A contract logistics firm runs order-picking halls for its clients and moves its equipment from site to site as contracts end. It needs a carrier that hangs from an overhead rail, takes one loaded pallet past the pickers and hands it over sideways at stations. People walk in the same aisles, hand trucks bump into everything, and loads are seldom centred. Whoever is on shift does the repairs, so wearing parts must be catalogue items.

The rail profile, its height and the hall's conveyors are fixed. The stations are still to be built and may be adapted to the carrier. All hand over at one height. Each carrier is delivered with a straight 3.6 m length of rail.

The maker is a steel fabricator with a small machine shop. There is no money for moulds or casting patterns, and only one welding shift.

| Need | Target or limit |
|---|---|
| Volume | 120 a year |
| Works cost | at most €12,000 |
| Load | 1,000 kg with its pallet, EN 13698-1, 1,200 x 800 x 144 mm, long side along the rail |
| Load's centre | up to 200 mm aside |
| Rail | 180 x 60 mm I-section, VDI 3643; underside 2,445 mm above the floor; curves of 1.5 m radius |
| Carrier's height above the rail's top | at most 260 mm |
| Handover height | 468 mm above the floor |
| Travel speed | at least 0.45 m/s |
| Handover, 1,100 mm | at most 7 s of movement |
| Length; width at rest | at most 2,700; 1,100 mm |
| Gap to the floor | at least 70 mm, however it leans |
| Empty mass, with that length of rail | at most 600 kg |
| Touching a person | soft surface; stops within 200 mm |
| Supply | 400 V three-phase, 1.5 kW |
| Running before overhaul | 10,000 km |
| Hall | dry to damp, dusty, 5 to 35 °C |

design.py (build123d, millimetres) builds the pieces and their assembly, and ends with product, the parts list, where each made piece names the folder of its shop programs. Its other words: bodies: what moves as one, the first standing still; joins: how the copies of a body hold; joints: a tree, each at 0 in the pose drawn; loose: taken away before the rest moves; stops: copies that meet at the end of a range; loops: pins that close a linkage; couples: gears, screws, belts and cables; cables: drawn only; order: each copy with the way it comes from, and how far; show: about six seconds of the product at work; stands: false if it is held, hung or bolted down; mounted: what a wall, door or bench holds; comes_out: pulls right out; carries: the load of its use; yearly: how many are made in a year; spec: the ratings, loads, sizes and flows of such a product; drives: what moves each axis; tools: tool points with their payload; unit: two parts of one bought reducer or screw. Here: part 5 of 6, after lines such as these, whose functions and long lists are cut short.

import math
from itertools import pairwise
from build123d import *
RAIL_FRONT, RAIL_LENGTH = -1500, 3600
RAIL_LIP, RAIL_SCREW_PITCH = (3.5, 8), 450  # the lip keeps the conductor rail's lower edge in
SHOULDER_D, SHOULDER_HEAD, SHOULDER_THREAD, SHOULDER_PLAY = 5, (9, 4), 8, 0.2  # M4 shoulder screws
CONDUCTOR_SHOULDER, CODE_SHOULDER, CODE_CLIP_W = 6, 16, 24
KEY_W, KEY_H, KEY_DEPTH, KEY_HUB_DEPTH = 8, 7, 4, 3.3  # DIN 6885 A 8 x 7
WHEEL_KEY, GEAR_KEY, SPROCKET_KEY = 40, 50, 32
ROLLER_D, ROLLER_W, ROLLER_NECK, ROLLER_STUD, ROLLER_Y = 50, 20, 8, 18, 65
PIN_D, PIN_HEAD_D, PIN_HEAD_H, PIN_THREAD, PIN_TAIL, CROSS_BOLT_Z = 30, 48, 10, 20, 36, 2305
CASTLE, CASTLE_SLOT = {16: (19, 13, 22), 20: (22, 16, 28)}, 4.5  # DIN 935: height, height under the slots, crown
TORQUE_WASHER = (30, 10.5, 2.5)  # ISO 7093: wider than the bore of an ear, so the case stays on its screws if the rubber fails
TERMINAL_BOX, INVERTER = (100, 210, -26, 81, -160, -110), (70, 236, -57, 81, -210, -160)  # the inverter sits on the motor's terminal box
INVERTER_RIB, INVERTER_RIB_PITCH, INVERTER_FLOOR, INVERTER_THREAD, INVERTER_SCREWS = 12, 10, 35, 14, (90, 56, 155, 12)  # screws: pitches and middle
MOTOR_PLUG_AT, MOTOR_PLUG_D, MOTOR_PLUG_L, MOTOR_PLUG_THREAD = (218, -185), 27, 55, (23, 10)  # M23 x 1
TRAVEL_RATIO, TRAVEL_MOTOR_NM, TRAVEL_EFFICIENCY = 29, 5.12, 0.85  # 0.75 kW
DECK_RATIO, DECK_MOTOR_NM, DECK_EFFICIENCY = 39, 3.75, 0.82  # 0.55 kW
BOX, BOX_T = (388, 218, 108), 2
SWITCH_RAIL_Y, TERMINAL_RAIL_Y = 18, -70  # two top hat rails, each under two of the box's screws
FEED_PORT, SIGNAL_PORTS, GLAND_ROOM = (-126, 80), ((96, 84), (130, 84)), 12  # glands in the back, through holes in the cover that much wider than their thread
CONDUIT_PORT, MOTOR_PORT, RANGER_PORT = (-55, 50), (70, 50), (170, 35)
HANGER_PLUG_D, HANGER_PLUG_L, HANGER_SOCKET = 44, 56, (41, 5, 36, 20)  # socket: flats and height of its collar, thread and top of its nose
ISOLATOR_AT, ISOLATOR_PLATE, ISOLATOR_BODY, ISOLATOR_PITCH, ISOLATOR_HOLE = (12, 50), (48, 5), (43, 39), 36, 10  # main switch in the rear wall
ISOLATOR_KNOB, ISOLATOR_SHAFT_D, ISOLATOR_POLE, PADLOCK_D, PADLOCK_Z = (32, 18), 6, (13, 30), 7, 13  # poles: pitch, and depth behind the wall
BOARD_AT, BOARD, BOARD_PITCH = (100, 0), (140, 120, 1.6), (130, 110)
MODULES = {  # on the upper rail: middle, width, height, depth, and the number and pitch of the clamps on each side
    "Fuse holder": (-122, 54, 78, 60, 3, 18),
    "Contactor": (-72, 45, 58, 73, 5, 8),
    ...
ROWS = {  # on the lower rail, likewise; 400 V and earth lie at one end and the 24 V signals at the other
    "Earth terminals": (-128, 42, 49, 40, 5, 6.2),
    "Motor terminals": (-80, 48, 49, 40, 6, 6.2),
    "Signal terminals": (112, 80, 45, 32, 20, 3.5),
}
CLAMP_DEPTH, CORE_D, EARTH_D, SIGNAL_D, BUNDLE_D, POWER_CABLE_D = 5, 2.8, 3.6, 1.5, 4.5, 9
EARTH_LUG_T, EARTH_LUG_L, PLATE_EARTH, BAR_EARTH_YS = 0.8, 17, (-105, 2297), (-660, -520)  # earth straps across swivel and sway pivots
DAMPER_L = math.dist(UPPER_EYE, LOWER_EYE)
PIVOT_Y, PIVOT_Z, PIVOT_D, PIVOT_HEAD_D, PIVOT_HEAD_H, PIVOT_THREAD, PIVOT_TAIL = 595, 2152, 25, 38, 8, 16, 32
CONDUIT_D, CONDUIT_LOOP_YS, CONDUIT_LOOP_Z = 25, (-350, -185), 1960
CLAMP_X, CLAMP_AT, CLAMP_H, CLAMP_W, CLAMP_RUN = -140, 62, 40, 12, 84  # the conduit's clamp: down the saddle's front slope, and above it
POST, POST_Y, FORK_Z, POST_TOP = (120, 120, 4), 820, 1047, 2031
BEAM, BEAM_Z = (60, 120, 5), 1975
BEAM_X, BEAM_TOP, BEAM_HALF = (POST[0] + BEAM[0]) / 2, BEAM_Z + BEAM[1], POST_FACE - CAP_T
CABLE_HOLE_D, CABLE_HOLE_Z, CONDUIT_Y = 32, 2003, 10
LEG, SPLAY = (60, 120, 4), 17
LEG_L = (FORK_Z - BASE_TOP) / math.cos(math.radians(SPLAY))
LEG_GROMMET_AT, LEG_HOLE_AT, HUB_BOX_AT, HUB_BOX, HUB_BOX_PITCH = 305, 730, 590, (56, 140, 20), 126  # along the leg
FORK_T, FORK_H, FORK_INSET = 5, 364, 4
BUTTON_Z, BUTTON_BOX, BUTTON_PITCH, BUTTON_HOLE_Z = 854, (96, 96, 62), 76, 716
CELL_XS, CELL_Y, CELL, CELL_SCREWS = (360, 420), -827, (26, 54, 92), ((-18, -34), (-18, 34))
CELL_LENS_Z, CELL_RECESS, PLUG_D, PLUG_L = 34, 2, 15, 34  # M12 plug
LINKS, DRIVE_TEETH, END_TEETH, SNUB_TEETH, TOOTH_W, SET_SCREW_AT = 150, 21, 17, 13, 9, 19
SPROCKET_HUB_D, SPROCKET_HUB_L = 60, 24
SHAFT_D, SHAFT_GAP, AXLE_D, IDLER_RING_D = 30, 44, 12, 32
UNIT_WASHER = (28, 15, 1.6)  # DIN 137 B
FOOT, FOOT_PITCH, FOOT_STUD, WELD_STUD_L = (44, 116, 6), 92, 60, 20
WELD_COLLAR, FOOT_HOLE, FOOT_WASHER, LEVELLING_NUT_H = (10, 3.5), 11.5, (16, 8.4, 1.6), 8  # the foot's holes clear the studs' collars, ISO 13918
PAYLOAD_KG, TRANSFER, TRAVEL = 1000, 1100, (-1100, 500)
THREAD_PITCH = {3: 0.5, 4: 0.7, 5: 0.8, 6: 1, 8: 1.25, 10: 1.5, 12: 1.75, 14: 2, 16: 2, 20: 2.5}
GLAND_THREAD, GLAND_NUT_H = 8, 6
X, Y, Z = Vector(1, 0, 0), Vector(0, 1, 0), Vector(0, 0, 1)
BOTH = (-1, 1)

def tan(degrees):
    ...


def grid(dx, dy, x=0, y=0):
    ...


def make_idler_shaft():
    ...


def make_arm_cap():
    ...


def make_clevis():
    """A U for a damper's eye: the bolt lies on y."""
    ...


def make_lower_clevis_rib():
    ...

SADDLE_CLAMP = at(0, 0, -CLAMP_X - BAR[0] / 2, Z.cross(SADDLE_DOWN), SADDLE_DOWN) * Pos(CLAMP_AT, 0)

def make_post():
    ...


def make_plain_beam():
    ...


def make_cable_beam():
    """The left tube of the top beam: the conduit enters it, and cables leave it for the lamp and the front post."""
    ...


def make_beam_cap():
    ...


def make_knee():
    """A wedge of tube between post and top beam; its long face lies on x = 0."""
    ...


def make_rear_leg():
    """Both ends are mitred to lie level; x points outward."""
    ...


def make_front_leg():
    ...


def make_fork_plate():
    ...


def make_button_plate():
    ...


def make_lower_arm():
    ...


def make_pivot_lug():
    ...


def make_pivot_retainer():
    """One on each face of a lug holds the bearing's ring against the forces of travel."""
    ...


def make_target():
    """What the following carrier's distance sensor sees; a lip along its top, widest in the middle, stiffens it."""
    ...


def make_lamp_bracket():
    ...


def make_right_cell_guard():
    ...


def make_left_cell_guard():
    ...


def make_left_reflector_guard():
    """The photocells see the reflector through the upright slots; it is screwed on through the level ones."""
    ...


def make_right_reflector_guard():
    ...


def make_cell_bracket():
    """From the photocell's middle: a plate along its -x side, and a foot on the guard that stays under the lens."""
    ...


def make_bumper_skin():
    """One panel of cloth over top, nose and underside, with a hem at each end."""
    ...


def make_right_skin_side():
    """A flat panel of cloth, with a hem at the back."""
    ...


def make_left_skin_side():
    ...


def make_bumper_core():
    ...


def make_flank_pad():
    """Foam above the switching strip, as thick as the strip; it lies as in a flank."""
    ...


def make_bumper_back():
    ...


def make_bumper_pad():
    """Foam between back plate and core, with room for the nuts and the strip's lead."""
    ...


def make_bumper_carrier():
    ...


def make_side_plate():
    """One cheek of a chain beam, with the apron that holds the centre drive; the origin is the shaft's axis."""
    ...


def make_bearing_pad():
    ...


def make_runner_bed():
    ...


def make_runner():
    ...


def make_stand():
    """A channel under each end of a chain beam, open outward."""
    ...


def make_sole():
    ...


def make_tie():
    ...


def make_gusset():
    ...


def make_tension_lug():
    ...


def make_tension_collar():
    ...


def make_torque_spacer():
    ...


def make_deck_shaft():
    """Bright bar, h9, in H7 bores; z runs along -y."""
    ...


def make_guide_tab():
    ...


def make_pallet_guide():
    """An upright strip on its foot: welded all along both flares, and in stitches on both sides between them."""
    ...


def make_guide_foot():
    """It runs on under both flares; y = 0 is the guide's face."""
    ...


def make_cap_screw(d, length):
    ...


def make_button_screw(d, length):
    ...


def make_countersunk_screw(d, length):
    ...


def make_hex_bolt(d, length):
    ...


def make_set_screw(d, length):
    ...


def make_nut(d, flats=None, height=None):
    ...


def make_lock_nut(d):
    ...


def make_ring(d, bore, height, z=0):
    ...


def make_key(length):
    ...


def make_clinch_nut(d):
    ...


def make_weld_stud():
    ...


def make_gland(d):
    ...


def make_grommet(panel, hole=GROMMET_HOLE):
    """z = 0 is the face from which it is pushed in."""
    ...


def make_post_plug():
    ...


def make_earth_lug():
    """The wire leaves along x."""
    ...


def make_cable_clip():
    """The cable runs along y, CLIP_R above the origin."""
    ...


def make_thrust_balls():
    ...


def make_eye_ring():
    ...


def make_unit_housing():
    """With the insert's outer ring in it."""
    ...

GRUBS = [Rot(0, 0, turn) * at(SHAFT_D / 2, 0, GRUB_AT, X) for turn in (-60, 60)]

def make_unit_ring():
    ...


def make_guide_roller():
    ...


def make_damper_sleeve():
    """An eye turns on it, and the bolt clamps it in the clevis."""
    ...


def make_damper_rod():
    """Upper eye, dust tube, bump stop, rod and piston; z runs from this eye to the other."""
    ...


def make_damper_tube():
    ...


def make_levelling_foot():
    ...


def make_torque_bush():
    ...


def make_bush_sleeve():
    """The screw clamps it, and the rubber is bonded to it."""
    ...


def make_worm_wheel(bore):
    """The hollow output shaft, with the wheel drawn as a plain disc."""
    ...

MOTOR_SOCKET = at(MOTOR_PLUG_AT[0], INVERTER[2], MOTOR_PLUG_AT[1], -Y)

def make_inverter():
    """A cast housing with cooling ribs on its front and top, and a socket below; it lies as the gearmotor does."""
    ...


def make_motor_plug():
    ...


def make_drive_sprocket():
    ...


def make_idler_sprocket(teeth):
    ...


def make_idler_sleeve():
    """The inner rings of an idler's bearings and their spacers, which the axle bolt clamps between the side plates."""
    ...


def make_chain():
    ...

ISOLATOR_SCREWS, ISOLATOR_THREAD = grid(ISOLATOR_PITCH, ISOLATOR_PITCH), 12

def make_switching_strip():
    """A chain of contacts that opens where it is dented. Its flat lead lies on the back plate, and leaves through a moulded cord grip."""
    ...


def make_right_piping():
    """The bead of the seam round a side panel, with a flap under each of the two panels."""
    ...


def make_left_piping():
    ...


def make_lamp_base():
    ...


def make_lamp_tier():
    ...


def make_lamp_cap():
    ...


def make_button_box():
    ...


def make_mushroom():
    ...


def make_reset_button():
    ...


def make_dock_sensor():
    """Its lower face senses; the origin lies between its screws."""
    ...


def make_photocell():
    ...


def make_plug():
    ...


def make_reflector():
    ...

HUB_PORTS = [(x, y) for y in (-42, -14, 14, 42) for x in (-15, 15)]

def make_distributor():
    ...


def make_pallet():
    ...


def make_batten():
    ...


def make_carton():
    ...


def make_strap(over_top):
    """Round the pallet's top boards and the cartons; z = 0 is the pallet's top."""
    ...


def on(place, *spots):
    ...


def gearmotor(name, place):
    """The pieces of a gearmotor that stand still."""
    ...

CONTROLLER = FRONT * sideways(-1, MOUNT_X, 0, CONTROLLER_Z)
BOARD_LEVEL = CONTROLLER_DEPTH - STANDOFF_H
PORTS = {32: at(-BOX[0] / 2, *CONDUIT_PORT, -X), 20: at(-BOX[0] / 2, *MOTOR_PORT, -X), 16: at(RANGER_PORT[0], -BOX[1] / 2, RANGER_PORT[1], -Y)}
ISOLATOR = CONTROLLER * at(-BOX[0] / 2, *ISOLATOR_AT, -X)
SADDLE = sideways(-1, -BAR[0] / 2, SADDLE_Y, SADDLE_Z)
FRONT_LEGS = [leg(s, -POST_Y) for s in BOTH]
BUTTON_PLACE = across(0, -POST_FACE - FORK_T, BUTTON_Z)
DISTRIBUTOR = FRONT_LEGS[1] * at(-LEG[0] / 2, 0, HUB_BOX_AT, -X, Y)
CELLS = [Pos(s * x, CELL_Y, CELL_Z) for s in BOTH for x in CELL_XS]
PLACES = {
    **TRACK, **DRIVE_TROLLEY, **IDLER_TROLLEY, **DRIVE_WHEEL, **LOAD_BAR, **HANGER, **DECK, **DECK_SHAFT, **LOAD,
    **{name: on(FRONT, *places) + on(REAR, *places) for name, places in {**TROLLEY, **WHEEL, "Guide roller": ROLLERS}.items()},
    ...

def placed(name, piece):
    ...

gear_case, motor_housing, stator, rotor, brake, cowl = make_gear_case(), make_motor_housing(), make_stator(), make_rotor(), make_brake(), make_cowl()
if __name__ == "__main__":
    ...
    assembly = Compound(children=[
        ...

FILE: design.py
        *placed("Dock sensor", make_dock_sensor()),  # Dock sensor
        *placed("Dock sensor screw", make_cap_screw(4, 25)),  # Dock sensor screw
        *placed("Front leg", make_front_leg()),  # Front leg
        *placed("Rear leg", make_rear_leg()),  # Rear leg
        *placed("Button plate", make_button_plate()),  # Button plate
        *placed("Fork plate", make_fork_plate()),  # Fork plate
        *placed("Post", make_post()),  # Post
        *placed("Post plug", make_post_plug()),  # Post plug
        *placed("Post grommet", make_grommet(POST[2] + BEAM[2], CABLE_HOLE_D)),  # Post grommet
        *placed("Knee", make_knee()),  # Knee
        *placed("Cable beam", make_cable_beam()),  # Cable beam
        *placed("Plain beam", make_plain_beam()),  # Plain beam
        *placed("Beam cap", make_beam_cap()),  # Beam cap
        *placed("Pivot lug", make_pivot_lug()),  # Pivot lug
        *placed("Pivot bearing ring", make_eye_ring()),  # Pivot bearing ring
        *placed("Pivot retainer", make_pivot_retainer()),  # Pivot retainer
        *placed("Retainer screw", make_countersunk_screw(6, 16)),  # Retainer screw
        *placed("Lower arm", make_lower_arm()),  # Lower arm
        *placed("Lower arm cap", make_arm_cap()),  # Lower arm cap
        *placed("Lower clevis", make_clevis()),  # Lower clevis
        *placed("Lower clevis rib", make_lower_clevis_rib()),  # Lower clevis rib
        *placed("Lower damper sleeve", make_damper_sleeve()),  # Lower damper sleeve
        *placed("Lower damper bolt", make_cap_screw(10, 65)),  # Lower damper bolt
        *placed("Lower damper nut", make_lock_nut(10)),  # Lower damper nut
        *placed("Beam earth lug", make_earth_lug()),  # Beam earth lug
        *placed("Beam earth screw", make_cap_screw(5, 8)),  # Beam earth screw
        *placed("Target", make_target()),  # Target
        *placed("Beam fitting", make_gland(32)),  # Beam fitting
        *placed("Lamp grommet", make_grommet(BEAM[2])),  # Lamp grommet
        *placed("Lamp bracket", make_lamp_bracket()),  # Lamp bracket
        *placed("Lamp base", make_lamp_base()),  # Lamp base
        *placed("Lamp nut", make_nut(16, 19, 2.8)),  # Lamp nut
        *placed("Green lamp", make_lamp_tier()),  # Green lamp
        *placed("Amber lamp", make_lamp_tier()),  # Amber lamp
        *placed("Red lamp", make_lamp_tier()),  # Red lamp
        *placed("Lamp cap", make_lamp_cap()),  # Lamp cap
        *placed("Button box", make_button_box()),  # Button box
        *placed("Stop button", make_mushroom()),  # Stop button
        *placed("Reset button", make_reset_button()),  # Reset button
        *placed("Button plug", make_plug()),  # Button plug
        *placed("Button screw", make_cap_screw(4, 12)),  # Button screw
        *placed("Fork grommet", make_grommet(FORK_T)),  # Fork grommet
        *placed("Leg grommet", make_grommet(LEG[2])),  # Leg grommet
        *placed("Trunk grommet", make_grommet(LEG[2], CABLE_HOLE_D)),  # Trunk grommet
        *placed("Cable clip", make_cable_clip()),  # Cable clip
        *placed("Clip screw", make_cap_screw(4, 6)),  # Clip screw
        *placed("Distributor", make_distributor()),  # Distributor
        *placed("Distributor screw", make_cap_screw(4, 25)),  # Distributor screw
        *placed("Left cell guard", make_left_cell_guard()),  # Left cell guard
        *placed("Right cell guard", make_right_cell_guard()),  # Right cell guard
        *placed("Left reflector guard", make_left_reflector_guard()),  # Left reflector guard
        *placed("Right reflector guard", make_right_reflector_guard()),  # Right reflector guard
        *placed("Cell bracket", make_cell_bracket()),  # Cell bracket
        *placed("Cell bracket screw", make_cap_screw(5, 10)),  # Cell bracket screw
        *placed("Cell bracket nut", make_clinch_nut(5)),  # Cell bracket nut
        *placed("Cell nut", make_clinch_nut(4)),  # Cell nut
        *placed("Photocell", make_photocell()),  # Photocell
        *placed("Cell plug", make_plug()),  # Cell plug
        *placed("Cell screw", make_cap_screw(4, 30)),  # Cell screw
        *placed("Reflector", make_reflector()),  # Reflector
        *placed("Reflector screw", make_cap_screw(5, 12)),  # Reflector screw
        *placed("Bumper carrier", make_bumper_carrier()),  # Bumper carrier
        *placed("Bumper back", make_bumper_back()),  # Bumper back
        *placed("Bumper nut", make_clinch_nut(6)),  # Bumper nut
        *placed("Bumper screw", make_cap_screw(6, 16)),  # Bumper screw
        *placed("Switching strip", make_switching_strip()),  # Switching strip
        *placed("Bumper pad", make_bumper_pad()),  # Bumper pad
        *placed("Bumper core", make_bumper_core()),  # Bumper core
        *placed("Flank pad", make_flank_pad()),  # Flank pad
        *placed("Bumper skin", make_bumper_skin()),  # Bumper skin
        *placed("Left skin side", make_left_skin_side()),  # Left skin side
        *placed("Right skin side", make_right_skin_side()),  # Right skin side
        *placed("Left piping", make_left_piping()),  # Left piping
        *placed("Right piping", make_right_piping()),  # Right piping
        *placed("Levelling foot", make_levelling_foot()),  # Levelling foot
        *placed("Foot stud", make_weld_stud()),  # Foot stud
        *placed("Foot washer", make_ring(*FOOT_WASHER)),  # Foot washer
        *placed("Foot nut", make_lock_nut(8)),  # Foot nut
        *placed("Levelling nut", make_nut(16, height=LEVELLING_NUT_H)),  # Levelling nut
        *placed("Stand nut", make_nut(16)),  # Stand nut
        *placed("Side plate", make_side_plate()),  # Side plate
        *placed("Runner bed", make_runner_bed()),  # Runner bed
        *placed("Bearing pad", make_bearing_pad()),  # Bearing pad
        *placed("Stand", make_stand()),  # Stand
        *placed("Sole", make_sole()),  # Sole
        *placed("Tie", make_tie()),  # Tie
        *placed("Gusset", make_gusset()),  # Gusset
        *placed("Tension lug", make_tension_lug()),  # Tension lug
        *placed("Guide tab", make_guide_tab()),  # Guide tab
        *placed("Guide foot", make_guide_foot()),  # Guide foot
        *placed("Pallet guide", make_pallet_guide()),  # Pallet guide
        *placed("Guide screw", make_button_screw(6, 12)),  # Guide screw
        *placed("Runner", make_runner()),  # Runner
        *placed("Runner screw", make_cap_screw(4, 20)),  # Runner screw
        *placed("Chain", make_chain()),  # Chain
        *placed("End idler sleeve", make_idler_sleeve()),  # End idler sleeve
        *placed("Snub idler sleeve", make_idler_sleeve()),  # Snub idler sleeve
        *placed("Axle bolt", make_hex_bolt(12, 80)),  # Axle bolt
        *placed("Axle nut", make_lock_nut(12)),  # Axle nut
        *placed("Tension collar", make_tension_collar()),  # Tension collar
        *placed("Tension axle", make_hex_bolt(12, 120)),  # Tension axle
        *placed("Tension axle nut", make_lock_nut(12)),  # Tension axle nut
        *placed("Tension screw", make_hex_bolt(8, 130)),  # Tension screw
        *placed("Tension nut", make_nut(8)),  # Tension nut
        *placed("Shaft bearing housing", make_unit_housing()),  # Shaft bearing housing
        *placed("Shaft bearing washer", make_ring(*UNIT_WASHER)),  # Shaft bearing washer
        *placed("Shaft bearing bolt", make_hex_bolt(14, 30)),  # Shaft bearing bolt
        *placed("Deck gear case", gear_case),  # Deck gear case
        *placed("Deck motor housing", motor_housing),  # Deck motor housing
        *placed("Deck stator", stator),  # Deck stator
        *placed("Deck brake", brake),  # Deck brake
        *placed("Deck cowl", cowl),  # Deck cowl
        *placed("Deck torque bush", make_torque_bush()),  # Deck torque bush
        *placed("Deck bush sleeve", make_bush_sleeve()),  # Deck bush sleeve
        *placed("Deck inverter", make_inverter()),  # Deck inverter
        *placed("Deck inverter screw", make_cap_screw(5, 45)),  # Deck inverter screw
        *placed("Deck motor plug", make_motor_plug()),  # Deck motor plug
        *placed("Torque spacer", make_torque_spacer()),  # Torque spacer
        *placed("Torque washer", make_ring(*TORQUE_WASHER)),  # Torque washer
        *placed("Torque screw", make_cap_screw(10, 120)),  # Torque screw
        *placed("Deck shaft", make_deck_shaft()),  # Deck shaft
        *placed("Drive sprocket", make_drive_sprocket()),  # Drive sprocket
        *placed("Sprocket key", make_key(SPROCKET_KEY)),  # Sprocket key
        *placed("Set screw", make_set_screw(6, 10)),  # Set screw
        *placed("Deck gear key", make_key(GEAR_KEY)),  # Deck gear key
        *placed("Deck worm wheel", make_worm_wheel(SHAFT_D)),  # Deck worm wheel
        *placed("Shaft bearing ring", make_unit_ring()),  # Shaft bearing ring
        *placed("Grub screw", make_set_screw(6, 5)),  # Grub screw
        *placed("Guide roller", make_guide_roller()),  # Guide roller
        *placed("Idler shaft", make_idler_shaft()),  # Idler shaft
        *placed("Travel rotor", rotor),  # Travel rotor
        *placed("Deck rotor", rotor),  # Deck rotor
        *placed("Thrust balls", make_thrust_balls()),  # Thrust balls
        *placed("Damper rod", make_damper_rod()),  # Damper rod
        *placed("Damper tube", make_damper_tube()),  # Damper tube
        *placed("End idler", make_idler_sprocket(END_TEETH)),  # End idler
        *placed("Snub idler", make_idler_sprocket(SNUB_TEETH)),  # Snub idler
        *placed("Pallet", make_pallet()),  # Pallet
        *placed("Batten", make_batten()),  # Batten
        *placed("Carton", make_carton()),  # Carton
        *placed("Front strap", make_strap(True)),  # Front strap
        *placed("Rear strap", make_strap(False)),  # Rear strap
    ])


# ================================================================ product
def made(material, finish, *names, folder=None):
    return {name: {"folder": folder or name.lower().replace(" ", "_"), "material": material, "finish": finish} for name in names}


def bought(unit, parts, **words):
    """The pieces of one bought unit; parts gives each one's material, finish and grams."""
    return {name: {"bought": unit, "material": material, "finish": finish, "grams": grams, **words} for name, (material, finish, grams) in parts.items()}


def thread(male, d, start, end, pitch=None):
    return {"male": male, "d": d, "pitch": pitch or THREAD_PITCH[d], "from": xyz(start), "to": xyz(end)}


def gearmotor_pieces(name, unit, size):
    """size: the motor's mass as a part of the 0.75 kW one's."""
    lid = [thread(False, 5, (x, y, TERMINAL_BOX[4]), (x, y, TERMINAL_BOX[4] + INVERTER_THREAD)) for x, y in grid(*INVERTER_SCREWS)]
    (d, length), socket = MOTOR_PLUG_THREAD, MOTOR_SOCKET.position
    return {
        **bought(unit, {
            f"{name} gear case": ("aluminium", MOTOR_PAINT, 4200), f"{name} worm wheel": ("bronze on steel", "steel", 1900),
            f"{name} stator": ("electrical steel and copper", "copper", round(5000 * size)), f"{name} rotor": ("steel", "steel", round(3400 * size)),
            f"{name} brake": ("steel", "blackened steel", 2000), f"{name} cowl": ("steel", MOTOR_PAINT, 500),
            f"{name} torque bush": ("rubber NR", "black rubber", 9), f"{name} bush sleeve": ("steel", "zinc steel", 22)}),
        **bought(unit, {f"{name} motor housing": ("aluminium", MOTOR_PAINT, 3000)}, threads=lid),
        **bought("motor-mounted inverter 400 V 0.75 kW, 2.3 A, 3.5 A peak, safe torque off, RS-485, IP65", {f"{name} inverter": ("aluminium", MOTOR_PAINT, 1900)},
                 threads=[thread(True, d, socket, socket - Y * length, 1)]),
        **bought("keyed hybrid plug M23, 4 power and 8 signal poles, 630 V 15 A", {f"{name} motor plug": ("zinc", "nickel", 110)}, threads=[thread(False, d, (0, 0, 1), (0, 0, length), 1)])}


def gland_pieces(name, nut, d, unit, finish, grams):
    entry, inside = thread(True, d, (0, 0, 0), (0, 0, -GLAND_THREAD), 1.5), thread(False, d, (0, 0, 0), (0, 0, GLAND_NUT_H), 1.5)
    return bought(unit, {name: ("PA6", finish, grams)}, threads=[entry]) | (bought(unit, {nut: ("PA6", finish, grams / 6)}, threads=[inside]) if nut else {})


def each(*names):
    """All copies of these pieces."""
    return [f"{name}-{k + 1}" for name in names for k in range(len(PLACES[name]))]


def share(k, of, *names):
    """Of each of these pieces, the k-th of so many equal shares of its copies."""
    return [copy for name in names for n in [len(PLACES[name]) // of] for copy in each(name)[k * n:(k + 1) * n]]


def paired(kind, first, second):
    """Joins two pieces' copies in their order; several of the one may fall to one of the other."""
    a, b = each(first), each(second)
    n = max(len(a), len(b))
    return [[a[k * len(a) // n], b[k * len(b) // n], kind] for k in range(n)]


def welds(*pairs):
    return [join for pair in pairs for join in paired("weld", *pair)]


def crossed(first, second):
    """Welds each copy of one piece to each of the other."""
    return [[a, b, "weld"] for a in each(first) for b in each(second)]


def xyz(vector):
    return [round(v, 4) + 0.0 for v in Vector(vector)]


def hinge(name, carrier, place, axis=None, moves=None, **words):
    return {"name": name, "type": "hinge", "on": carrier, "moves": moves or name, "at": xyz(place.position), "axis": xyz(axis or place.z_axis.direction), **words}


def put(copies, way=Z, travel=200, **words):
    return {"put": [copies] if isinstance(copies, str) else copies, "from": xyz(way), "travel": travel, **words}


def along_axis(*names, out=1, travel=200, part=(0, 1)):
    """Screws, nuts and the like go in along their own z; those that point the same way share a step."""
    steps = []
    for name in names:
        ways = {copy: tuple(xyz(place.z_axis.direction * out)) for copy, place in zip(each(name), PLACES[name]) if copy in share(*part, name)}
        steps += [put([copy for copy in ways if ways[copy] == way], way, travel) for way in dict.fromkeys(ways.values())]
    return steps


def group(name, steps, way=Z, travel=200, **words):
    """Built aside, then put in as one."""
    return [{"group": name, "steps": steps}, put("@" + name, way, travel, **words)]


def singly(name, way=Z, travel=200):
    return [put(copy, way, travel) for copy in each(name)]

def from_below(name):
    """Washers that come up past the motor to a gearbox's ears."""
    return {"put": each(name), "path": [xyz(PLACES[name][0].z_axis.direction * 5), [0, 0, -100]]}


def gearmotor_copies(name):
    return each(*gearmotor(name, Pos()), f"{name} worm wheel", f"{name} rotor")


def inverter_steps(name):
    """The inverter goes on last, as it covers one of the gearbox's screws."""
    return [*along_axis(f"{name} inverter", out=-1, travel=60), *along_axis(f"{name} inverter screw", f"{name} motor plug", travel=60)]


def trolley_steps(k, shaft):
    """Wheel set, flanges and bracket between the two plates, then the gear mount."""
    def mine(*names):
        return share(k, 2, *names)

    def flange(side):
        copy, *bearing = share(2 * k + side, 4, "Bearing flange", "Wheel bearing outer ring", "Wheel bearing inner ring")
        return [put(bearing, BOTH[side] * X, 300), put(copy, BOTH[side] * X, 300)]

    def rollers(upper):
        return [put(share(8 * k + 4 * upper + n, 16, "Roller stud", "Guide roller"), -Z if upper else Z, 60) for n in range(4)]

    bracket = [put(mine("Lower bracket")), put(mine("Suspension pin"), Z, 220), put(mine("Cross bolt"), X, 180), put(mine("Cross bolt nut"), -X, 40), *rollers(False)]
    return [
        put(each(shaft)), put(mine("Wheel key"), Y, 30),
        *group(f"wheel {k + 1}", [put(mine("Wheel hub")), put(mine("Wheel band", "Wheel tyre"), X, 60)], -X, 320),
        put(mine("Wheel spacer"), -X, 300), *flange(0), *flange(1), *rollers(True),
        put(share(2 * k, 4, "Trolley plate"), -Y, 60), *group(f"bracket {k + 1}", bracket, Y, 400), put(share(2 * k + 1, 4, "Trolley plate"), Y, 60),
        *along_axis("Dowel", out=-1, travel=40, part=(k, 2)), *along_axis("Flange screw", "Bracket screw", travel=60, part=(k, 2)),
        put(mine("Mount spacer"), -X), put(mine("Gear mount"), -X), put(mine("Apex screw"), -X)]


CONTROLLER_STEPS = [
    put(each("Controller box")), put(each("Lock tab"), -X, 60), put(each("Box hinge stud"), Z, 20), put("Earth stud-1", X, 20), put("Stay stud-1", Z, 20),
    *along_axis("Earth lug", "Earth nut", "Stay eye", "Stay nut", travel=20, part=(0, 2)),
    *along_axis("Hanger socket", "Conduit locknut", *[f"{name} gland{part}" for name in ("Motor", "Sensor", "Feed", "Signal") for part in ("", " locknut")], travel=40)]
DOOR_STEPS = [
    put(each("Controller door")), put(each("Standoff", "Lock spacer"), -X, 30), put(each("Door hinge stud"), Z, 20),
    put(["Earth stud-2", "Stay stud-2"], -X, 20), *along_axis("Earth lug", "Earth nut", "Stay eye", "Stay nut", travel=20, part=(1, 2)), put(each("Door seal"), X, 40),
    put(each("Operator panel", "Display"), X, 40), put(each("Control board"), X, 40), put(each("Board screw"), X, 40), put(each("Keypad foil"), -X, 20)]
DRIVE_TROLLEY_STEPS = [
    *trolley_steps(0, "Drive shaft"), *along_axis("Frame earth lug", "Frame earth screw", travel=30),
    put(each("Gear spacer"), -X, 240), put(each("Travel gear key"), Y, 30), put(gearmotor_copies("Travel") + each("Clutch lever"), -X),
    *along_axis("End disc", "End screw"), from_below("Gear washer"), *along_axis("Gear screw"),
    *group("cover", [put(each("Drive cover")), put(each("Box nut"), X, 20), put(each("Pickup stud"), -X, 30),
                     put(each("Collector", "Collector shoe", "Earth shoe"), X), put(each("Code reader", "Reader window"), X), *along_axis("Pickup nut")], -X),
    *along_axis("Cover screw", travel=30, part=(0, 2)),
    *group("controller", CONTROLLER_STEPS, -X),
    *along_axis("Top hat rail", "Box screw"),
    put(each("Isolator"), -X, 100), put(each("Isolator plate", "Isolator knob"), Y, 30), *along_axis("Isolator screw", travel=30), *inverter_steps("Travel"),
    *group("nose", [put(each("Nose flange")), *along_axis("Nose tube", "Nose cap", "Nose grommet", "Buffer", "Buffer screw", travel=40)], -Y, 60), *along_axis("Nose screw", travel=40),
    put(each("Ranger bracket"), -Z, 60), *along_axis("Ranger bolt", travel=30), put(each("Distance sensor", "Sensor window"), -Y, 100), *along_axis("Ranger screw", travel=90)]
IDLER_TROLLEY_STEPS = [
    *trolley_steps(1, "Idler shaft"), *along_axis("Mount screw"), put(each("Idler cover"), -X), *along_axis("Cover screw", travel=30, part=(1, 2)), *along_axis("Striker", "Striker screw", travel=40)]
LOAD_BAR_STEPS = [
    put(each("Load bar")), put(each("Arm tie"), -Z, 40), *along_axis("Bar cap", "Upper arm", "Upper arm cap", "Saddle", "Saddle end", travel=40),
    put(each("Upper clevis"), -Y, 60), put(each("Upper clevis rib"), Z, 60), put(each("Pivot cheek", "Rear pivot cheek"), -Z, 60),
    put(each("Swivel boss"), -Z), *along_axis("Boss screw", "Conduit clamp", travel=30), put(each("Swivel bush")[::2], -Z, 40), put(each("Swivel bush")[1::2], Z, 40)]
HANGER_STEPS = [
    put(each("Base tube")), put(each("Docking seat"), -Z, 80), put(each("Cross tube")), put(each("Docking funnel")), *along_axis("Base cap", travel=20), *singly("Front leg"), *singly("Rear leg"),
    put(each("Button plate") + each("Fork plate")[1:2], -Y, 40), put(each("Fork plate")[::2], Y, 40), put(each("Post")),
    put(each("Knee")[0], Y), put(each("Knee")[1], -Y), put(each("Cable beam"), -X), put(each("Plain beam"), X), *along_axis("Beam cap", travel=20),
    put(each("Pivot lug")), put(each("Lower arm"), Y), *along_axis("Lower arm cap", travel=20), put(each("Lower clevis"), -Y), put(each("Lower clevis rib"), -Z, 60),
    put(each("Target"), Y), put(each("Lamp bracket"), -Z),
    put(each("Left cell guard", "Left reflector guard"), -X), put(each("Right cell guard", "Right reflector guard"), X), put(each("Bumper carrier"), -Y),
    *along_axis("Foot stud", "Levelling foot", "Foot washer", "Foot nut"), put(each("Levelling nut"), Z, 80)]
DECK_STEPS = [
    put(each("Side plate")[::2]), put(each("Runner bed"), Y, 60), put(each("Side plate")[1::2], Y, 60), put(each("Bearing pad"), -Z), put(each("Stand"), -Z), put(each("Sole"), -Z),
    put(each("Tie"), -Z), put(share(0, 2, "Gusset"), -X), put(share(1, 2, "Gusset"), X), put(each("Tension lug")), put(each("Guide tab")),
    put(each("Runner")), *along_axis("Runner screw"),
    *[put(share(k, 4, name, name + " sleeve"), -Z if name == "Snub idler" else Z, 260) for name in ("End idler", "Snub idler") for k in range(4)],
    *along_axis("Axle bolt", "Axle nut", "Tension collar", "Tension axle", "Tension axle nut", travel=130),
    *group("deck shaft", [
        put(each("Deck shaft")), *along_axis("Deck gear key", travel=30), put(gearmotor_copies("Deck"), -Y, 400),
        *[put(share(k, 2, "Shaft bearing housing", "Shaft bearing ring"), s * Y, 120) for k, s in enumerate(BOTH)], *along_axis("Sprocket key", travel=30),
        *along_axis("Drive sprocket", out=-1, travel=80), *along_axis("Set screw", "Grub screw", travel=40)], -Z, 260),
    *along_axis("Shaft bearing washer", "Shaft bearing bolt", travel=40), put(each("Torque spacer"), -Z), from_below("Torque washer"), *along_axis("Torque screw", travel=130), *inverter_steps("Deck"),
    *[{"put": [copy], "in_place": "opened"} for copy in each("Chain")],
    *[step for k in range(4) for step in group(f"tensioner {k + 1}", [put(each("Tension screw")[k]), put(each("Tension nut")[k], -X, 140)], X, 80)],
    *[step for k in range(2) for step in group(f"guide {k + 1}", [put(each("Guide foot")[k]), put(each("Pallet guide")[k], Z, 40)])], *along_axis("Guide screw")]
BUMPER_STEPS = [
    put(each("Bumper back")), *along_axis("Bumper nut", "Bumper pad", travel=30), put(each("Switching strip"), -Y, 30), put(each("Bumper core"), Z, 300), put(each("Flank pad"), Z, 300),
    *group("bumper cover", [put(each("Bumper skin")), *[put(each(f"{side} {part}"), s * X, 40) for part in ("piping", "skin side") for side, s in zip(("Left", "Right"), BOTH)]], -Y, 600)]
ORDER = [
    put(each("Rail")), put(each("Clamp plate"), Y, RAIL_LENGTH),
    *[step for k in range(3) for step in group(f"hook {k + 1}", [put(each("Hook foot")[k]), put(each("Rail hook")[k], X, 40)], X, 300)], *along_axis("Hook screw", travel=40),
    {"put": each("Conductor rail", "Conductor bar"), "path": [[0, 0, RAIL_LIP[1]], [-60, 0, 0]]}, put(each("Code strip"), -X, 60), *along_axis("Rail screw", "Code clip", "Code clip screw", travel=40),
    *group("drive trolley", DRIVE_TROLLEY_STEPS, -Y, 1100), *group("idler trolley", IDLER_TROLLEY_STEPS, Y, 1600),
    *along_axis(*MODULES, *ROWS), *group("door", DOOR_STEPS, -X, 60), *along_axis("Lock screw", "Door hinge", "Hinge nut", travel=30),
    *group("load bar", LOAD_BAR_STEPS, -Z),
    *[put(share(k, 2, "Thrust housing washer", "Thrust balls", "Thrust shaft washer"), -Z, 60) for k in range(2)], *along_axis("Thrust collar", "Swivel nut", "Split pin", travel=50),
    *group("hanger", [
        *HANGER_STEPS, *[put(share(k, 2, "Pivot bearing ring", "Pivot bearing ball"), -Y, 40) for k in range(2)],
        *along_axis("Pivot retainer", "Retainer screw", "Cable clip", "Clip screw", "Dock sensor", "Dock sensor screw", travel=40),
        {"group": "deck", "steps": DECK_STEPS}, {"put": ["@deck"], "path": [[0, 0, 60], [1000, 0, 0]]}, *[{"put": each("Stand nut")[k::2], "path": [[0, 0, 50], [0, s * 60, 0]]} for k, s in enumerate(BOTH)],
        *along_axis("Beam fitting", "Post grommet", "Lamp grommet", "Trunk grommet", "Fork grommet", "Leg grommet", "Distributor", "Distributor screw", "Post plug", travel=40),
        put(each("Lamp base", "Green lamp", "Amber lamp", "Red lamp", "Lamp cap"), -Z, 40), put(each("Lamp nut"), Z, 20),
        put(each("Button box", "Stop button", "Reset button"), -Y, 40), *along_axis("Button screw", travel=80), *along_axis("Button plug", travel=20),
        *[step for k in range(4) for step in group(f"photocell {k + 1}", [
            put(each("Cell bracket")[k]), put(share(k, 4, "Cell bracket nut"), -Y, 10), put(share(k, 4, "Cell nut"), -X, 10),
            put(each("Photocell")[k], X, 40), put(share(k, 4, "Cell screw"), X, 40), put(each("Cell plug")[k], -Z, 20)], -Y, 100)],
        *along_axis("Cell bracket screw", "Reflector", "Reflector screw", travel=60),
        *group("bumper", BUMPER_STEPS, -Y, 40), *along_axis("Bumper screw", travel=200)], -Z, 100),
    *along_axis("Pivot pin", travel=110), *along_axis("Pivot washer", "Pivot nut", travel=60), *along_axis("Pivot split pin", "Pin keeper", "Keeper screw", travel=40),
    *[put(share(k, 2, "Damper rod", "Damper tube", "Upper damper sleeve", "Lower damper sleeve"), s * X, 100) for k, s in enumerate(BOTH)],
    *along_axis("Upper damper bolt", "Lower damper bolt", "Upper damper nut", "Lower damper nut", travel=120),
    *along_axis(*[f"{carrier} earth {part}" for carrier in ("Trolley", "Bar", "Beam") for part in ("lug", "screw")], travel=30), *along_axis("Hanger plug", "Conduit fitting", travel=30),
    *group("load", [put(each("Pallet")), put(each("Batten")), *singly("Carton", Z, 400), {"put": each("Front strap", "Rear strap"), "in_place": "tied"}], X, TRANSFER)]


def cable(d, *runs):
    """Straight from point to point, with the corners rounded; each run starts with the body that its points are fixed to."""
    bodies, points = zip(*[(body, Vector(p.position if isinstance(p, Location) else p)) for body, *spots in runs for p in spots])
    legs = [b - a for a, b in pairwise(points)]
    room = [leg.length / (1 + (0 < k < len(legs) - 1)) - 0.5 for k, leg in enumerate(legs)]
    through = [(bodies[0], points[0], legs[0])]
    for k, (before, after) in enumerate(pairwise(legs)):
        radius = 4 * (CONDUIT_D if bodies[k + 1] == "load bar" else d)  # the loops at the load bar hang in wide bends
        cut = min(radius * max(1, tan(before.get_angle(after) / 2)), room[k], room[k + 1])
        through += [(bodies[k + 1], points[k + 1] + s * cut * leg.normalized(), leg) for s, leg in zip(BOTH, (before, after))]
    through.append((bodies[-1], points[-1], legs[-1]))
    return {"d": d, "finish": "black rubber", "through": [[body, xyz(p), xyz(way.normalized())] for body, p, way in through]}


def inside(d, *spots):
    """A wire in the controller's coordinates."""
    return cable(d, ("drive trolley", *[spot if isinstance(spot, Location) else CONTROLLER * Pos(*spot) for spot in spots]))


def green(wire):
    return wire | {"finish": "#8cb43c plastic"}


def terminal(name, side, k=0, lane=12, rise=0):
    """A wire's way out of a module's top or bottom, from the k-th clamp off its middle to the lane that far from it."""
    x, _, h, depth, _, pitch = MODULES[name]
    return [(x + pitch * k, SWITCH_RAIL_Y + side * (h / 2 + y), depth - 24 + rise) for y in (0, lane)]


def clamp(name, side, k, rise=18):
    """A wire's way into the k-th terminal of a row, at its top or bottom."""
    x, _, h, depth, count, pitch = ROWS[name]
    return [(x + pitch * (k - (count - 1) / 2), TERMINAL_RAIL_Y + side * (h / 2 - 7), BOX_T + depth + z) for z in (rise, -CLAMP_DEPTH)]


def pole(side, k, lane):
    """A wire's way out of the isolator's top or bottom."""
    return on(ISOLATOR, *[(side * x, k * ISOLATOR_POLE[0], -ISOLATOR_POLE[1]) for x in (ISOLATOR_BODY[0] / 2 - 3, ISOLATOR_BODY[0] / 2 + lane)])


def wire(d, start, end):
    return inside(d, *terminal(*start), *terminal(*end)[::-1])


def signals(way, side, terminals):
    """A bundle whose cores part at the end of its way, each for a signal terminal of its own."""
    return [inside(BUNDLE_D, *way), *[inside(SIGNAL_D, way[-1], *clamp("Signal terminals", side, k, 10)) for k in terminals]]


def motor_cores(n, start, way, lane):
    """The n-th motor's cable from where its sheath ends: three phases, earth and eight signal cores. They run side by side along the way."""
    def beside(k):
        return [start, *[(x + 4 * k, y, z) for x, y, z in way]]

    end = (ROWS["Signal terminals"][0], *lane)
    return [*[inside(CORE_D, *beside(k), *clamp("Motor terminals", -1, 2 * k + n, 14 + 12 * (1 - n) + 3 * k)) for k in range(3)],
            green(inside(EARTH_D, *beside(-1), *clamp("Earth terminals", -1, n))),
            *signals([*beside(-2), (way[-1][0], *lane), end], -1, [4 * circuit + 2 * n + k for circuit in range(4) for k in range(2)])]


def above_signals(circuit):
    """Where the bundle parts that feeds the circuit's four terminals: 0 is 24 V, 1 enable, 2 the brakes and 3 the bus."""
    x, y, z = clamp("Signal terminals", 1, 4 * circuit + 1.5, 22)[0]
    return (x, y + 14, z)


def board_plug(side, k):
    """A wire's end at the top or bottom edge of the control board, and the corner beyond its plug."""
    return [(BOARD_AT[0] + 7.5 * k, side * y, BOARD_LEVEL - 6) for y in (BOARD[1] / 2, 90)]


def loom(n, start, side):
    """The n-th wire off the door, to the top or bottom of the box; its loop at the hinged edge lets the door fold down."""
    x, y = BOX[0] / 2 - 8 - 3 * n, start[-1][1]
    door = [(x, y, 88), (x, -92, 88)][:1 + (y > 0)]
    return [*start, *door, *([(x, -92, 20), (x, 84, 20)] if side > 0 else [(x, -38, 66), (x, -90, 44)])]


def door_wire(n, start, end):
    return inside(3, *loom(n, start, end[1]), *terminal(*end)[::-1])


def from_lug(lug, length):
    return on(lug, *[(x, 0, 2.1) for x in (EARTH_LUG_L, EARTH_LUG_L + length)])


def earth(*runs):
    return green(cable(EARTH_D, *runs))


def through_port(d, inside, outside, shift=(0, 0)):
    return on(CONTROLLER * PORTS[d], (*shift, -inside), (*shift, outside))


def through_conduit(dx, last):
    """From the hanger's plug down in a loop, through the clamp and over the saddle, and into the top beam as far as the height last."""
    x, _, z = (CONTROLLER * PORTS[32]).position
    low, high = [(SADDLE * SADDLE_CLAMP * Pos(-s * CLAMP_RUN / 2, 0, CLAMP_H)).position for s in BOTH]
    loop = [(x, CONDUIT_LOOP_YS[0] - 40, z), (x + 10, CONDUIT_LOOP_YS[0], CONDUIT_LOOP_Z), (x + 20, CONDUIT_LOOP_YS[1], CONDUIT_LOOP_Z), low, high, (-BEAM_X, CONDUIT_Y, high.Z)]
    return [("load bar", *[(u + dx, v, w) for u, v, w in loop]), ("hanger", (dx - BEAM_X, CONDUIT_Y, last))]


def from_plug(dx, last=CABLE_HOLE_Z):
    return [("drive trolley", (CONTROLLER * PORTS[32] * Pos(0, 0, HANGER_PLUG_L - GLAND_THREAD)).position + X * dx), *through_conduit(dx, last)]


def through_back(port, outside, inside):
    """Into the box through a gland in its back."""
    return [(*port, -outside), (*port, inside)]


SOCKET_BACK = (GLAND_THREAD + 2 - BOX[0] / 2, *CONDUIT_PORT)
FEED_END, MOTOR_CABLE_END = (*FEED_PORT, 18), (GLAND_THREAD + 6 - BOX[0] / 2, *MOTOR_PORT)  # where their sheaths end
BOTTOM_LANE = 8 - BOX[1] / 2


def down_the_post(dx, dy):
    """Along the beam, into the front post, down the right leg and out of it between the fork plates."""
    return ("hanger", (dx - BEAM_X, -POST_Y + dy, CABLE_HOLE_Z), (10, -POST_Y + dy, CABLE_HOLE_Z), (25, -POST_Y + dy, FORK_Z + 40),
            *on(FRONT_LEGS[1], (0, dy, LEG_L - 60), (0, dy, LEG_HOLE_AT + 25), (-56, dy, LEG_HOLE_AT - 25)))


def to_port(k, *spots):
    """Ends on a socket of the distributor."""
    return cable(4.5, ("hanger", *spots, *on(DISTRIBUTOR, *[(*HUB_PORTS[k], HUB_BOX[2] + z) for z in (50, 12)])))


def cell_lead(k):
    """From a photocell's plug through both walls of its leg; those on the left cross over on the base."""
    right, dy = k > 1, BOTH[k % 2] * 3
    plug, way = CELLS[k].position - Z * (CELL[2] / 2 + PLUG_L), FRONT_LEGS[right]
    tray = [] if right else [*on(way, (-36, dy, LEG_GROMMET_AT - 60), (-36, dy, 20)), *on(FRONT_LEGS[1], (-36, dy, 20), (-36, dy, LEG_GROMMET_AT - 60))]
    climb = on(FRONT_LEGS[1], (-60, dy, LEG_GROMMET_AT + 100), (-100, dy, HUB_BOX_AT - 80))
    return to_port(k + 4, plug, plug - Z * 35, (BOTH[right] * 325, CELL_Y, plug.Z - 35), *on(way, (60, dy, LEG_GROMMET_AT), (-60, dy, LEG_GROMMET_AT)), *tray, *climb)


def button_lead(k):
    """From a plug of the button box through the fork plate."""
    x, y, z = BOTH[k] * 3, BUTTON_HOLE_Z - BUTTON_Z, BUTTON_BOX[2] / 3
    return to_port(k, PLACES["Button plug"][k] * Pos(0, 0, PLUG_L), *on(BUTTON_PLACE, (x, y, z), (x, y, -60)), (30, x - POST_Y, 660))


def up_the_leg(dy):
    return on(FRONT_LEGS[1], (-40, dy, 200), (-40, dy, 420), (-110, dy, HUB_BOX_AT - 40))


def to_motor(place, run=60):
    """Ends in the inverter's plug."""
    return on(place * MOTOR_SOCKET, *[(0, 0, MOTOR_PLUG_L + z) for z in (run, 0)])


YELLOW, MOTOR_PAINT, PANEL_GREY, SKIN_BLACK = "#d2c01e paint", "#3c4650 paint", "#c8c8c8 paint", "#26262a plastic"
TRAVEL_UNIT = f"helical-worm gearbox with brake motor, clutch and torque bushes, 400 V 0.75 kW, ratio {TRAVEL_RATIO}, hollow shaft 25"
HANGER_CONNECTOR = "keyed round connector, 4 power and 28 signal poles, 500 V 10 A, "
S235, S355, GALVANISED = "mild steel S235", "structural steel S355", "galvanised steel DX51D"
SCREWS = {  # screws in tapped holes go in with a medium thread locker; the earth lugs' go in dry
    "ISO4762 M4x6": ["Clip screw"], "ISO4762 M4x12": ["Button screw"], "ISO4762 M4x20": ["Runner screw"],
    "ISO4762 M4x25": ["Distributor screw", "Dock sensor screw"], "ISO4762 M4x30": ["Cell screw"],
    "ISO4762 M5x8": ["Box screw", "Frame earth screw", "Trolley earth screw", "Bar earth screw", "Beam earth screw"], "ISO4762 M5x10": ["Cell bracket screw"],
    "ISO4762 M5x12": ["Ranger screw", "Reflector screw"], "ISO4762 M5x45": ["Travel inverter screw", "Deck inverter screw"],
    "ISO4762 M6x12": ["Cover screw"], "ISO4762 M6x16": ["Bumper screw", "Boss screw", "Keeper screw"], "ISO4762 M8x20": ["Nose screw", "Buffer screw"],
    "ISO4762 M8x30": ["Hook screw", "Striker screw"], "ISO4762 M10x25": ["End screw"], "ISO4762 M10x40": ["Flange screw"], "ISO4762 M10x65": ["Upper damper bolt", "Lower damper bolt"],
    "ISO4762 M10x80": ["Mount screw"], "ISO4762 M10x110": ["Gear screw"], "ISO4762 M10x120": ["Torque screw"], "ISO4762 M12x45": ["Bracket screw"],
    "ISO7380 M3x6": ["Board screw"], "ISO7380 M4x12": ["Isolator screw"], "ISO7380 M5x16": ["Lock screw"], "ISO7380 M6x12": ["Guide screw"],
    "ISO10642 M6x16": ["Retainer screw"], "ISO10642 M10x80": ["Apex screw"], "ISO4026 M6x5": ["Grub screw"], "ISO4026 M6x10": ["Set screw"],
    "ISO4017 M8x20": ["Ranger bolt"], "ISO4017 M8x130": ["Tension screw"], "ISO4017 M10x160": ["Cross bolt"],
    "ISO4017 M12x80": ["Axle bolt"], "ISO4017 M12x120": ["Tension axle"], "ISO4017 M14x30": ["Shaft bearing bolt"],
    "ISO4032 M8": ["Tension nut"], "ISO4032 M16": ["Stand nut"], "ISO4035 M16": ["Levelling nut"], "ISO7089 M8": ["Foot washer"],
    "ISO10511 M3": ["Hinge nut"], "ISO7040 M5": ["Pickup nut", "Earth nut", "Stay nut"], "ISO7040 M8": ["Foot nut"],
    "ISO7040 M10": ["Cross bolt nut", "Upper damper nut", "Lower damper nut"], "ISO7040 M12": ["Axle nut", "Tension axle nut"],
    "ISO2338 8x32": ["Dowel"], "CLINCH M4": ["Cell nut"], "CLINCH M5": ["Box nut", "Cell bracket nut"],
    "STUD M3x10": ["Box hinge stud", "Door hinge stud"], "STUD M5x16": ["Pickup stud", "Earth stud", "Stay stud"], "CLINCH M6": ["Bumper nut"], "STANDOFF M3x10": ["Standoff"],
    "BEARING 6205": ["Wheel bearing outer ring", "Wheel bearing inner ring"],
}
PIECES = {
    **made("aluminium 6063-T6", "aluminium", "Rail"),
    **made(S355, "zinc steel", "Rail hook"),
    **made(S235, "zinc steel", "Hook foot", "Clamp plate", "Mount spacer", "Tension collar", "Torque spacer", "Pivot retainer", "Pin keeper", "Pallet guide", "Guide foot"),
    **made(S355, YELLOW, "Trolley plate", "Nose tube", "Load bar", "Swivel boss", "Upper arm", "Pivot cheek", "Rear pivot cheek", "Post", "Plain beam", "Cable beam", "Knee", "Rear leg", "Front leg",
           "Base tube", "Cross tube", "Lower arm", "Pivot lug", "Docking seat", "Docking funnel", "Arm tie", "Tie"),
    **made(S235, YELLOW, "Gear mount", "Nose flange", "Nose cap", "Striker", "Ranger bracket", "Bar cap", "Saddle", "Saddle end", "Beam cap", "Fork plate", "Button plate", "Base cap",
           "Target", "Lamp bracket", "Right cell guard", "Left cell guard", "Left reflector guard", "Right reflector guard", "Bumper carrier",
           "Side plate", "Bearing pad", "Runner bed", "Stand", "Sole", "Gusset", "Tension lug", "Guide tab", "Upper clevis rib", "Lower clevis rib"),
    **made(S235, YELLOW, "Upper arm cap", "Lower arm cap", folder="arm_cap"),
    **made(S235, YELLOW, "Upper clevis", "Lower clevis", folder="clevis"),
    **made("aluminium 6061-T6", YELLOW, "Bearing flange", "Lower bracket"),
    **made("steel C45", "blackened steel", "Wheel hub", "Drive shaft", "Idler shaft", "Deck shaft", "Wheel spacer", "Gear spacer", "End disc", "Thrust collar"),
    **made("alloy steel 42CrMo4", "blackened steel", "Suspension pin", "Pivot pin"),
    **made(GALVANISED, "zinc steel", "Idler cover", "Drive cover", "Cell bracket"),
    **made("steel DC01", PANEL_GREY, "Controller box", "Controller door"),
    **made(S235, PANEL_GREY, "Lock tab"),
    **made("foam", "black rubber", "Door seal", "Bumper core", "Bumper pad", "Flank pad"),
    **made("fabric", SKIN_BLACK, "Bumper skin", "Left skin side", "Right skin side"),
    **made("aluminium 5052-H32", "aluminium", "Bumper back"),
    **made("PA6", "black plastic", "Runner"),
    **made("FR4", "green plastic", "Control board"),
    **{name: {"bought": size} for size, names in SCREWS.items() for name in names},
    **gearmotor_pieces("Travel", TRAVEL_UNIT, 1),
    **bought(TRAVEL_UNIT, {"Clutch lever": ("steel", "black paint", 100)}),
    **gearmotor_pieces("Deck", f"helical-worm gearbox with brake motor and torque bushes, 400 V 0.55 kW, ratio {DECK_RATIO}, hollow shaft 30", 0.8),
    **bought("conductor rail, 6 poles at 14, 500 V 100 A", {"Conductor rail": ("PVC", "#1e3c2c plastic", 5400), "Conductor bar": ("copper", "copper", 900)}),
    **bought("position code strip 34 x 14", {"Code strip": ("PVC", "white plastic", 1500)}),
    **bought("sliding clip for a 34 x 14 code strip", {"Code clip": ("PA6", "black plastic", 3)}),
    **{name: {"bought": f"socket shoulder screw {SHOULDER_D} x {shoulder}, M4", "material": "steel", "finish": "blackened steel", "grams": grams,
              "threads": [thread(True, 4, (0, 0, -2), (0, 0, -SHOULDER_THREAD))]} for name, shoulder, grams in (("Rail screw", CONDUCTOR_SHOULDER, 3.5), ("Code clip screw", CODE_SHOULDER, 5))},
    **bought("castle nut DIN935 M20, class 10", {"Swivel nut": ("steel", "zinc steel", 66)}, threads=[thread(False, PIN_THREAD, (0, 0, 0), (0, 0, CASTLE[PIN_THREAD][1]))]),
    **bought("castle nut DIN935 M16, class 10", {"Pivot nut": ("steel", "zinc steel", 36)}, threads=[thread(False, PIVOT_THREAD, (0, 0, 0), (0, 0, CASTLE[PIVOT_THREAD][1]))]),
    **bought("split pin ISO1234 4 x 32", {"Pivot split pin": ("steel", "zinc steel", 3)}, set=True),
    **bought("split pin ISO1234 4 x 40", {"Split pin": ("steel", "zinc steel", 4)}, set=True),
    **bought("current collector, 6 poles at 14, double earth, 500 V 30 A", {"Collector": ("PA6-GF30", "black plastic", 600), "Collector shoe": ("copper graphite", "copper", 20),
                                                                           "Earth shoe": ("copper graphite", "copper", 32)}),
    **bought("position code reader 24 V 2 W, RS-485", {"Code reader": ("aluminium", "black paint", 250), "Reader window": ("PC", "red plastic", 1)}),
    **bought("distance sensor 24 V 3 W, 6 m", {"Distance sensor": ("aluminium", "black paint", 700), "Sensor window": ("PC", "#ff1e28 plastic", 3)}),
    **bought("press-on tyre 200 x 60 for a 170 hub, 1350 kg", {"Wheel band": ("steel", "steel", 770), "Wheel tyre": ("polyurethane", "#6e4628 plastic", 500)}),
    **bought("stud guide roller 50 x 20, M10, polyurethane on ball bearings", {"Guide roller": ("polyurethane on steel", "#6e4628 plastic", 110)}),
    **bought("stud guide roller 50 x 20, M10, polyurethane on ball bearings", {"Roller stud": ("steel", "zinc steel", 80)}, threads=[thread(True, 10, (0, 0, 0), (0, 0, -ROLLER_STUD))]),
    **bought("thrust ball bearing 51106, 30 x 47 x 11", {"Thrust housing washer": ("bearing steel 100Cr6", "ground steel", 25.5), "Thrust balls": ("bearing steel 100Cr6", "bright steel", 17.2),
                                                        "Thrust shaft washer": ("bearing steel 100Cr6", "ground steel", 26.2)}),
    **bought("heavy washer DIN7349 17 x 40 x 6", {"Pivot washer": ("steel", "zinc steel", 48)}),
    **bought("large washer ISO7093 10.5 x 30 x 2.5", dict.fromkeys(("Gear washer", "Torque washer"), ("steel", "zinc steel", 12))),
    **bought("self-clinching plain spacer 5.1 x 7.1 x 10", {"Lock spacer": ("steel", "zinc steel", 1.5)}),
    **bought("lock washer DIN137 B 15 x 28 x 1.6", {"Shaft bearing washer": ("steel", "zinc steel", 5.5)}),
    **bought("drawn-arc weld stud M8 x 20", {"Foot stud": ("mild steel S235", "steel", 8)}, threads=[thread(True, 8, (0, 0, 4), (0, 0, WELD_STUD_L))]),
    **bought("ribbed plug for tube 120 x 120 x 4", {"Post plug": ("LDPE", "#d2c01e plastic", 65)}),
    **bought("screw-on loop clip for a 9 mm cable, M4", {"Cable clip": ("PA6", "black plastic", 1)}),
    **bought("crimp ring lug M5 for 2.5 mm2", dict.fromkeys(("Earth lug", "Frame earth lug", "Trolley earth lug", "Bar earth lug", "Beam earth lug"), ("copper", "nickel", 1))),
    **bought("swaged eye M5 for 2 mm steel cord", {"Stay eye": ("stainless steel 304", "bright steel", 1)}),
    **bought("clamp for 25 mm conduit on a stem, M5", {"Conduit clamp": ("PA6", "black plastic", 12)}, threads=[thread(True, 5, (0, 0, 0), (0, 0, -6))]),
    **bought("wrapped composite bush 30 x 34 x 30", {"Swivel bush": ("steel with PTFE lining", "steel", 45)}),
    **bought("spherical plain bearing GEM25, 25 x 42 x 29, PTFE-lined", {"Pivot bearing ring": ("bearing steel 100Cr6", "steel", 60), "Pivot bearing ball": ("bearing steel 100Cr6", "chrome", 75)}),
    **bought("two-bolt flange bearing, size 206, shaft 30", {"Shaft bearing housing": ("cast iron", MOTOR_PAINT, 790)}),
    **bought("two-bolt flange bearing, size 206, shaft 30", {"Shaft bearing ring": ("bearing steel 100Cr6", "bright steel", 140)},
             threads=[thread(False, 6, grub.position, (grub * Pos(0, 0, 4.8)).position) for grub in GRUBS]),
    **bought(f"hydraulic damper, eyes 10, {DAMPER_L:.0f} long, with bump stop", {"Damper rod": ("steel", "black paint", 850), "Damper tube": ("steel", "black paint", 1100),
                                                                    "Upper damper sleeve": ("steel", "zinc steel", 43), "Lower damper sleeve": ("steel", "zinc steel", 43)}),
    **bought("parallel key DIN6885 A 8 x 7 x 32, steel C45", {"Sprocket key": ("steel C45", "steel", 13)}),
    **bought("parallel key DIN6885 A 8 x 7 x 40, steel C45", {"Wheel key": ("steel C45", "steel", 17)}),
    **bought("parallel key DIN6885 A 8 x 7 x 50, steel C45", {"Travel gear key": ("steel C45", "steel", 21), "Deck gear key": ("steel C45", "steel", 21)}),
    **bought(f"roller chain 10B-2, duplex, {LINKS} pitches", {"Chain": ("steel", "blackened steel", 4400)}),
    **bought("sprocket 10B-2, 21 teeth, bore 30, keyway 8", {"Drive sprocket": ("steel C45", "steel", 1550)}, threads=[thread(False, 6, (SPROCKET_HUB_D / 2, 0, SET_SCREW_AT), (SHAFT_D / 2 + KEY_HUB_DEPTH, 0, SET_SCREW_AT))]),
    **bought("idler sprocket 10B-2, 17 teeth, on ball bearings, bore 12", {"End idler": ("steel C45", "steel", 750), "End idler sleeve": ("steel", "steel", 250)}),
    **bought("idler sprocket 10B-2, 13 teeth, on ball bearings, bore 12", {"Snub idler": ("steel C45", "steel", 380), "Snub idler sleeve": ("steel", "steel", 250)}),
    **bought("bolt-down levelling foot M16 x 60, 1500 kg", {"Levelling foot": ("steel", "zinc steel", 330)}, threads=[thread(True, 16, (0, 0, FOOT[2]), (0, 0, FOOT[2] + FOOT_STUD))]),
    **bought("rubber buffer 112 x 44 x 26 on a steel back", {"Buffer": ("rubber and steel", "black rubber", 220)}),
    **bought("top hat rail EN 60715, 35 x 7.5 x 360", {"Top hat rail": ("steel", "zinc steel", 120)}),
    **bought("fuse holder 3 poles, 690 V, with fuses 10 x 38 gG 10 A", {"Fuse holder": ("PA6", "light grey plastic", 190)}),
    **bought("row of 5 push-in earth terminals 4 mm2 with end stops, bonded through the rail", {"Earth terminals": ("PA6", "#8cb43c plastic", 75)}),
    **bought("row of 6 push-in terminals 4 mm2, 800 V, bridged in pairs, with end stops", {"Motor terminals": ("PA6", "grey plastic", 65)}),
    **bought("row of 20 push-in terminals 1.5 mm2 with end stops", {"Signal terminals": ("PA6", "grey plastic", 80)}),
    **bought("contactor 400 V 9 A, coil 24 V 2.4 W", {"Contactor": ("PA6", "grey plastic", 330)}),
    **bought("switch-disconnector 3 poles, 500 V 16 A, for panel mounting", {"Isolator": ("PA6", "grey plastic", 80)},
             threads=[thread(False, 4, (x, y, -BOX_T), (x, y, -BOX_T - ISOLATOR_THREAD)) for x, y in ISOLATOR_SCREWS]),
    **bought("padlockable switch handle 48 x 48 with detents, IP65", {"Isolator plate": ("PC", "grey plastic", 20), "Isolator knob": ("PA6", "black plastic", 20)}),
    **bought("rail bus modem 24 V 2 W, isolated for 4 kV, RS-485", {"Bus modem": ("PC", "dark grey plastic", 120)}),
    **bought("power supply 400 V to 24 V 5 A, with side bracket", {"Power supply": ("aluminium", "aluminium", 620)}),
    **bought("safety relay 24 V 2 W, two channels, monitored reset", {"Safety relay": ("PA6", "yellow plastic", 190)}),
    **bought("operator panel 24 V 1 W, 9 keys, LED display", {"Operator panel": ("FR4", "#50505a plastic", 70), "Display": ("PC", "#ff1e28 plastic", 20)}),
    **bought("embossed front foil 140 x 160 for a 9-key panel, self-adhesive, IP65", {"Keypad foil": ("PET", "clear", 15)}),
    **bought("screw-on hinge 44 x 38 for a 6 mm rim", {"Door hinge": ("zinc", "black paint", 45)}),
    **bought(HANGER_CONNECTOR + "socket with locknut", {"Hanger socket": ("PA6", "black plastic", 45)},
             threads=[thread(True, 32, (0, 0, 0), (0, 0, -GLAND_THREAD - 2), 1.5), thread(True, HANGER_SOCKET[2], (0, 0, HANGER_SOCKET[1]), (0, 0, HANGER_SOCKET[3]), 1.5)]),
    **bought(HANGER_CONNECTOR + "socket with locknut", {"Conduit locknut": ("PA6", "black plastic", 4)}, threads=[thread(False, 32, (0, 0, 0), (0, 0, GLAND_NUT_H), 1.5)]),
    **bought(HANGER_CONNECTOR + "plug", {"Hanger plug": ("PA6", "black plastic", 70)},
             threads=[thread(False, HANGER_SOCKET[2], (0, 0, HANGER_SOCKET[1] + 3), (0, 0, HANGER_SOCKET[3]), 1.5), thread(False, 32, (0, 0, HANGER_PLUG_L), (0, 0, HANGER_PLUG_L - GLAND_THREAD - 2), 1.5)]),
    **gland_pieces("Conduit fitting", None, 32, "conduit fitting M32 x 1.5 for 25 mm conduit", "black plastic", 24),
    **gland_pieces("Beam fitting", None, 32, "conduit fitting M32 x 1.5 for 25 mm conduit", "black plastic", 24),
    **gland_pieces("Motor gland", "Motor gland locknut", 20, "nylon gland M20 x 1.5 with locknut, IP68", "light grey", 12),
    **gland_pieces("Sensor gland", "Sensor gland locknut", 16, "nylon gland M16 x 1.5 with locknut, IP68", "light grey", 6),
    **gland_pieces("Feed gland", "Feed gland locknut", 20, "nylon gland M20 x 1.5 with locknut, IP68", "light grey", 12),
    **gland_pieces("Signal gland", "Signal gland locknut", 16, "nylon gland M16 x 1.5 with locknut, IP68", "light grey", 6),
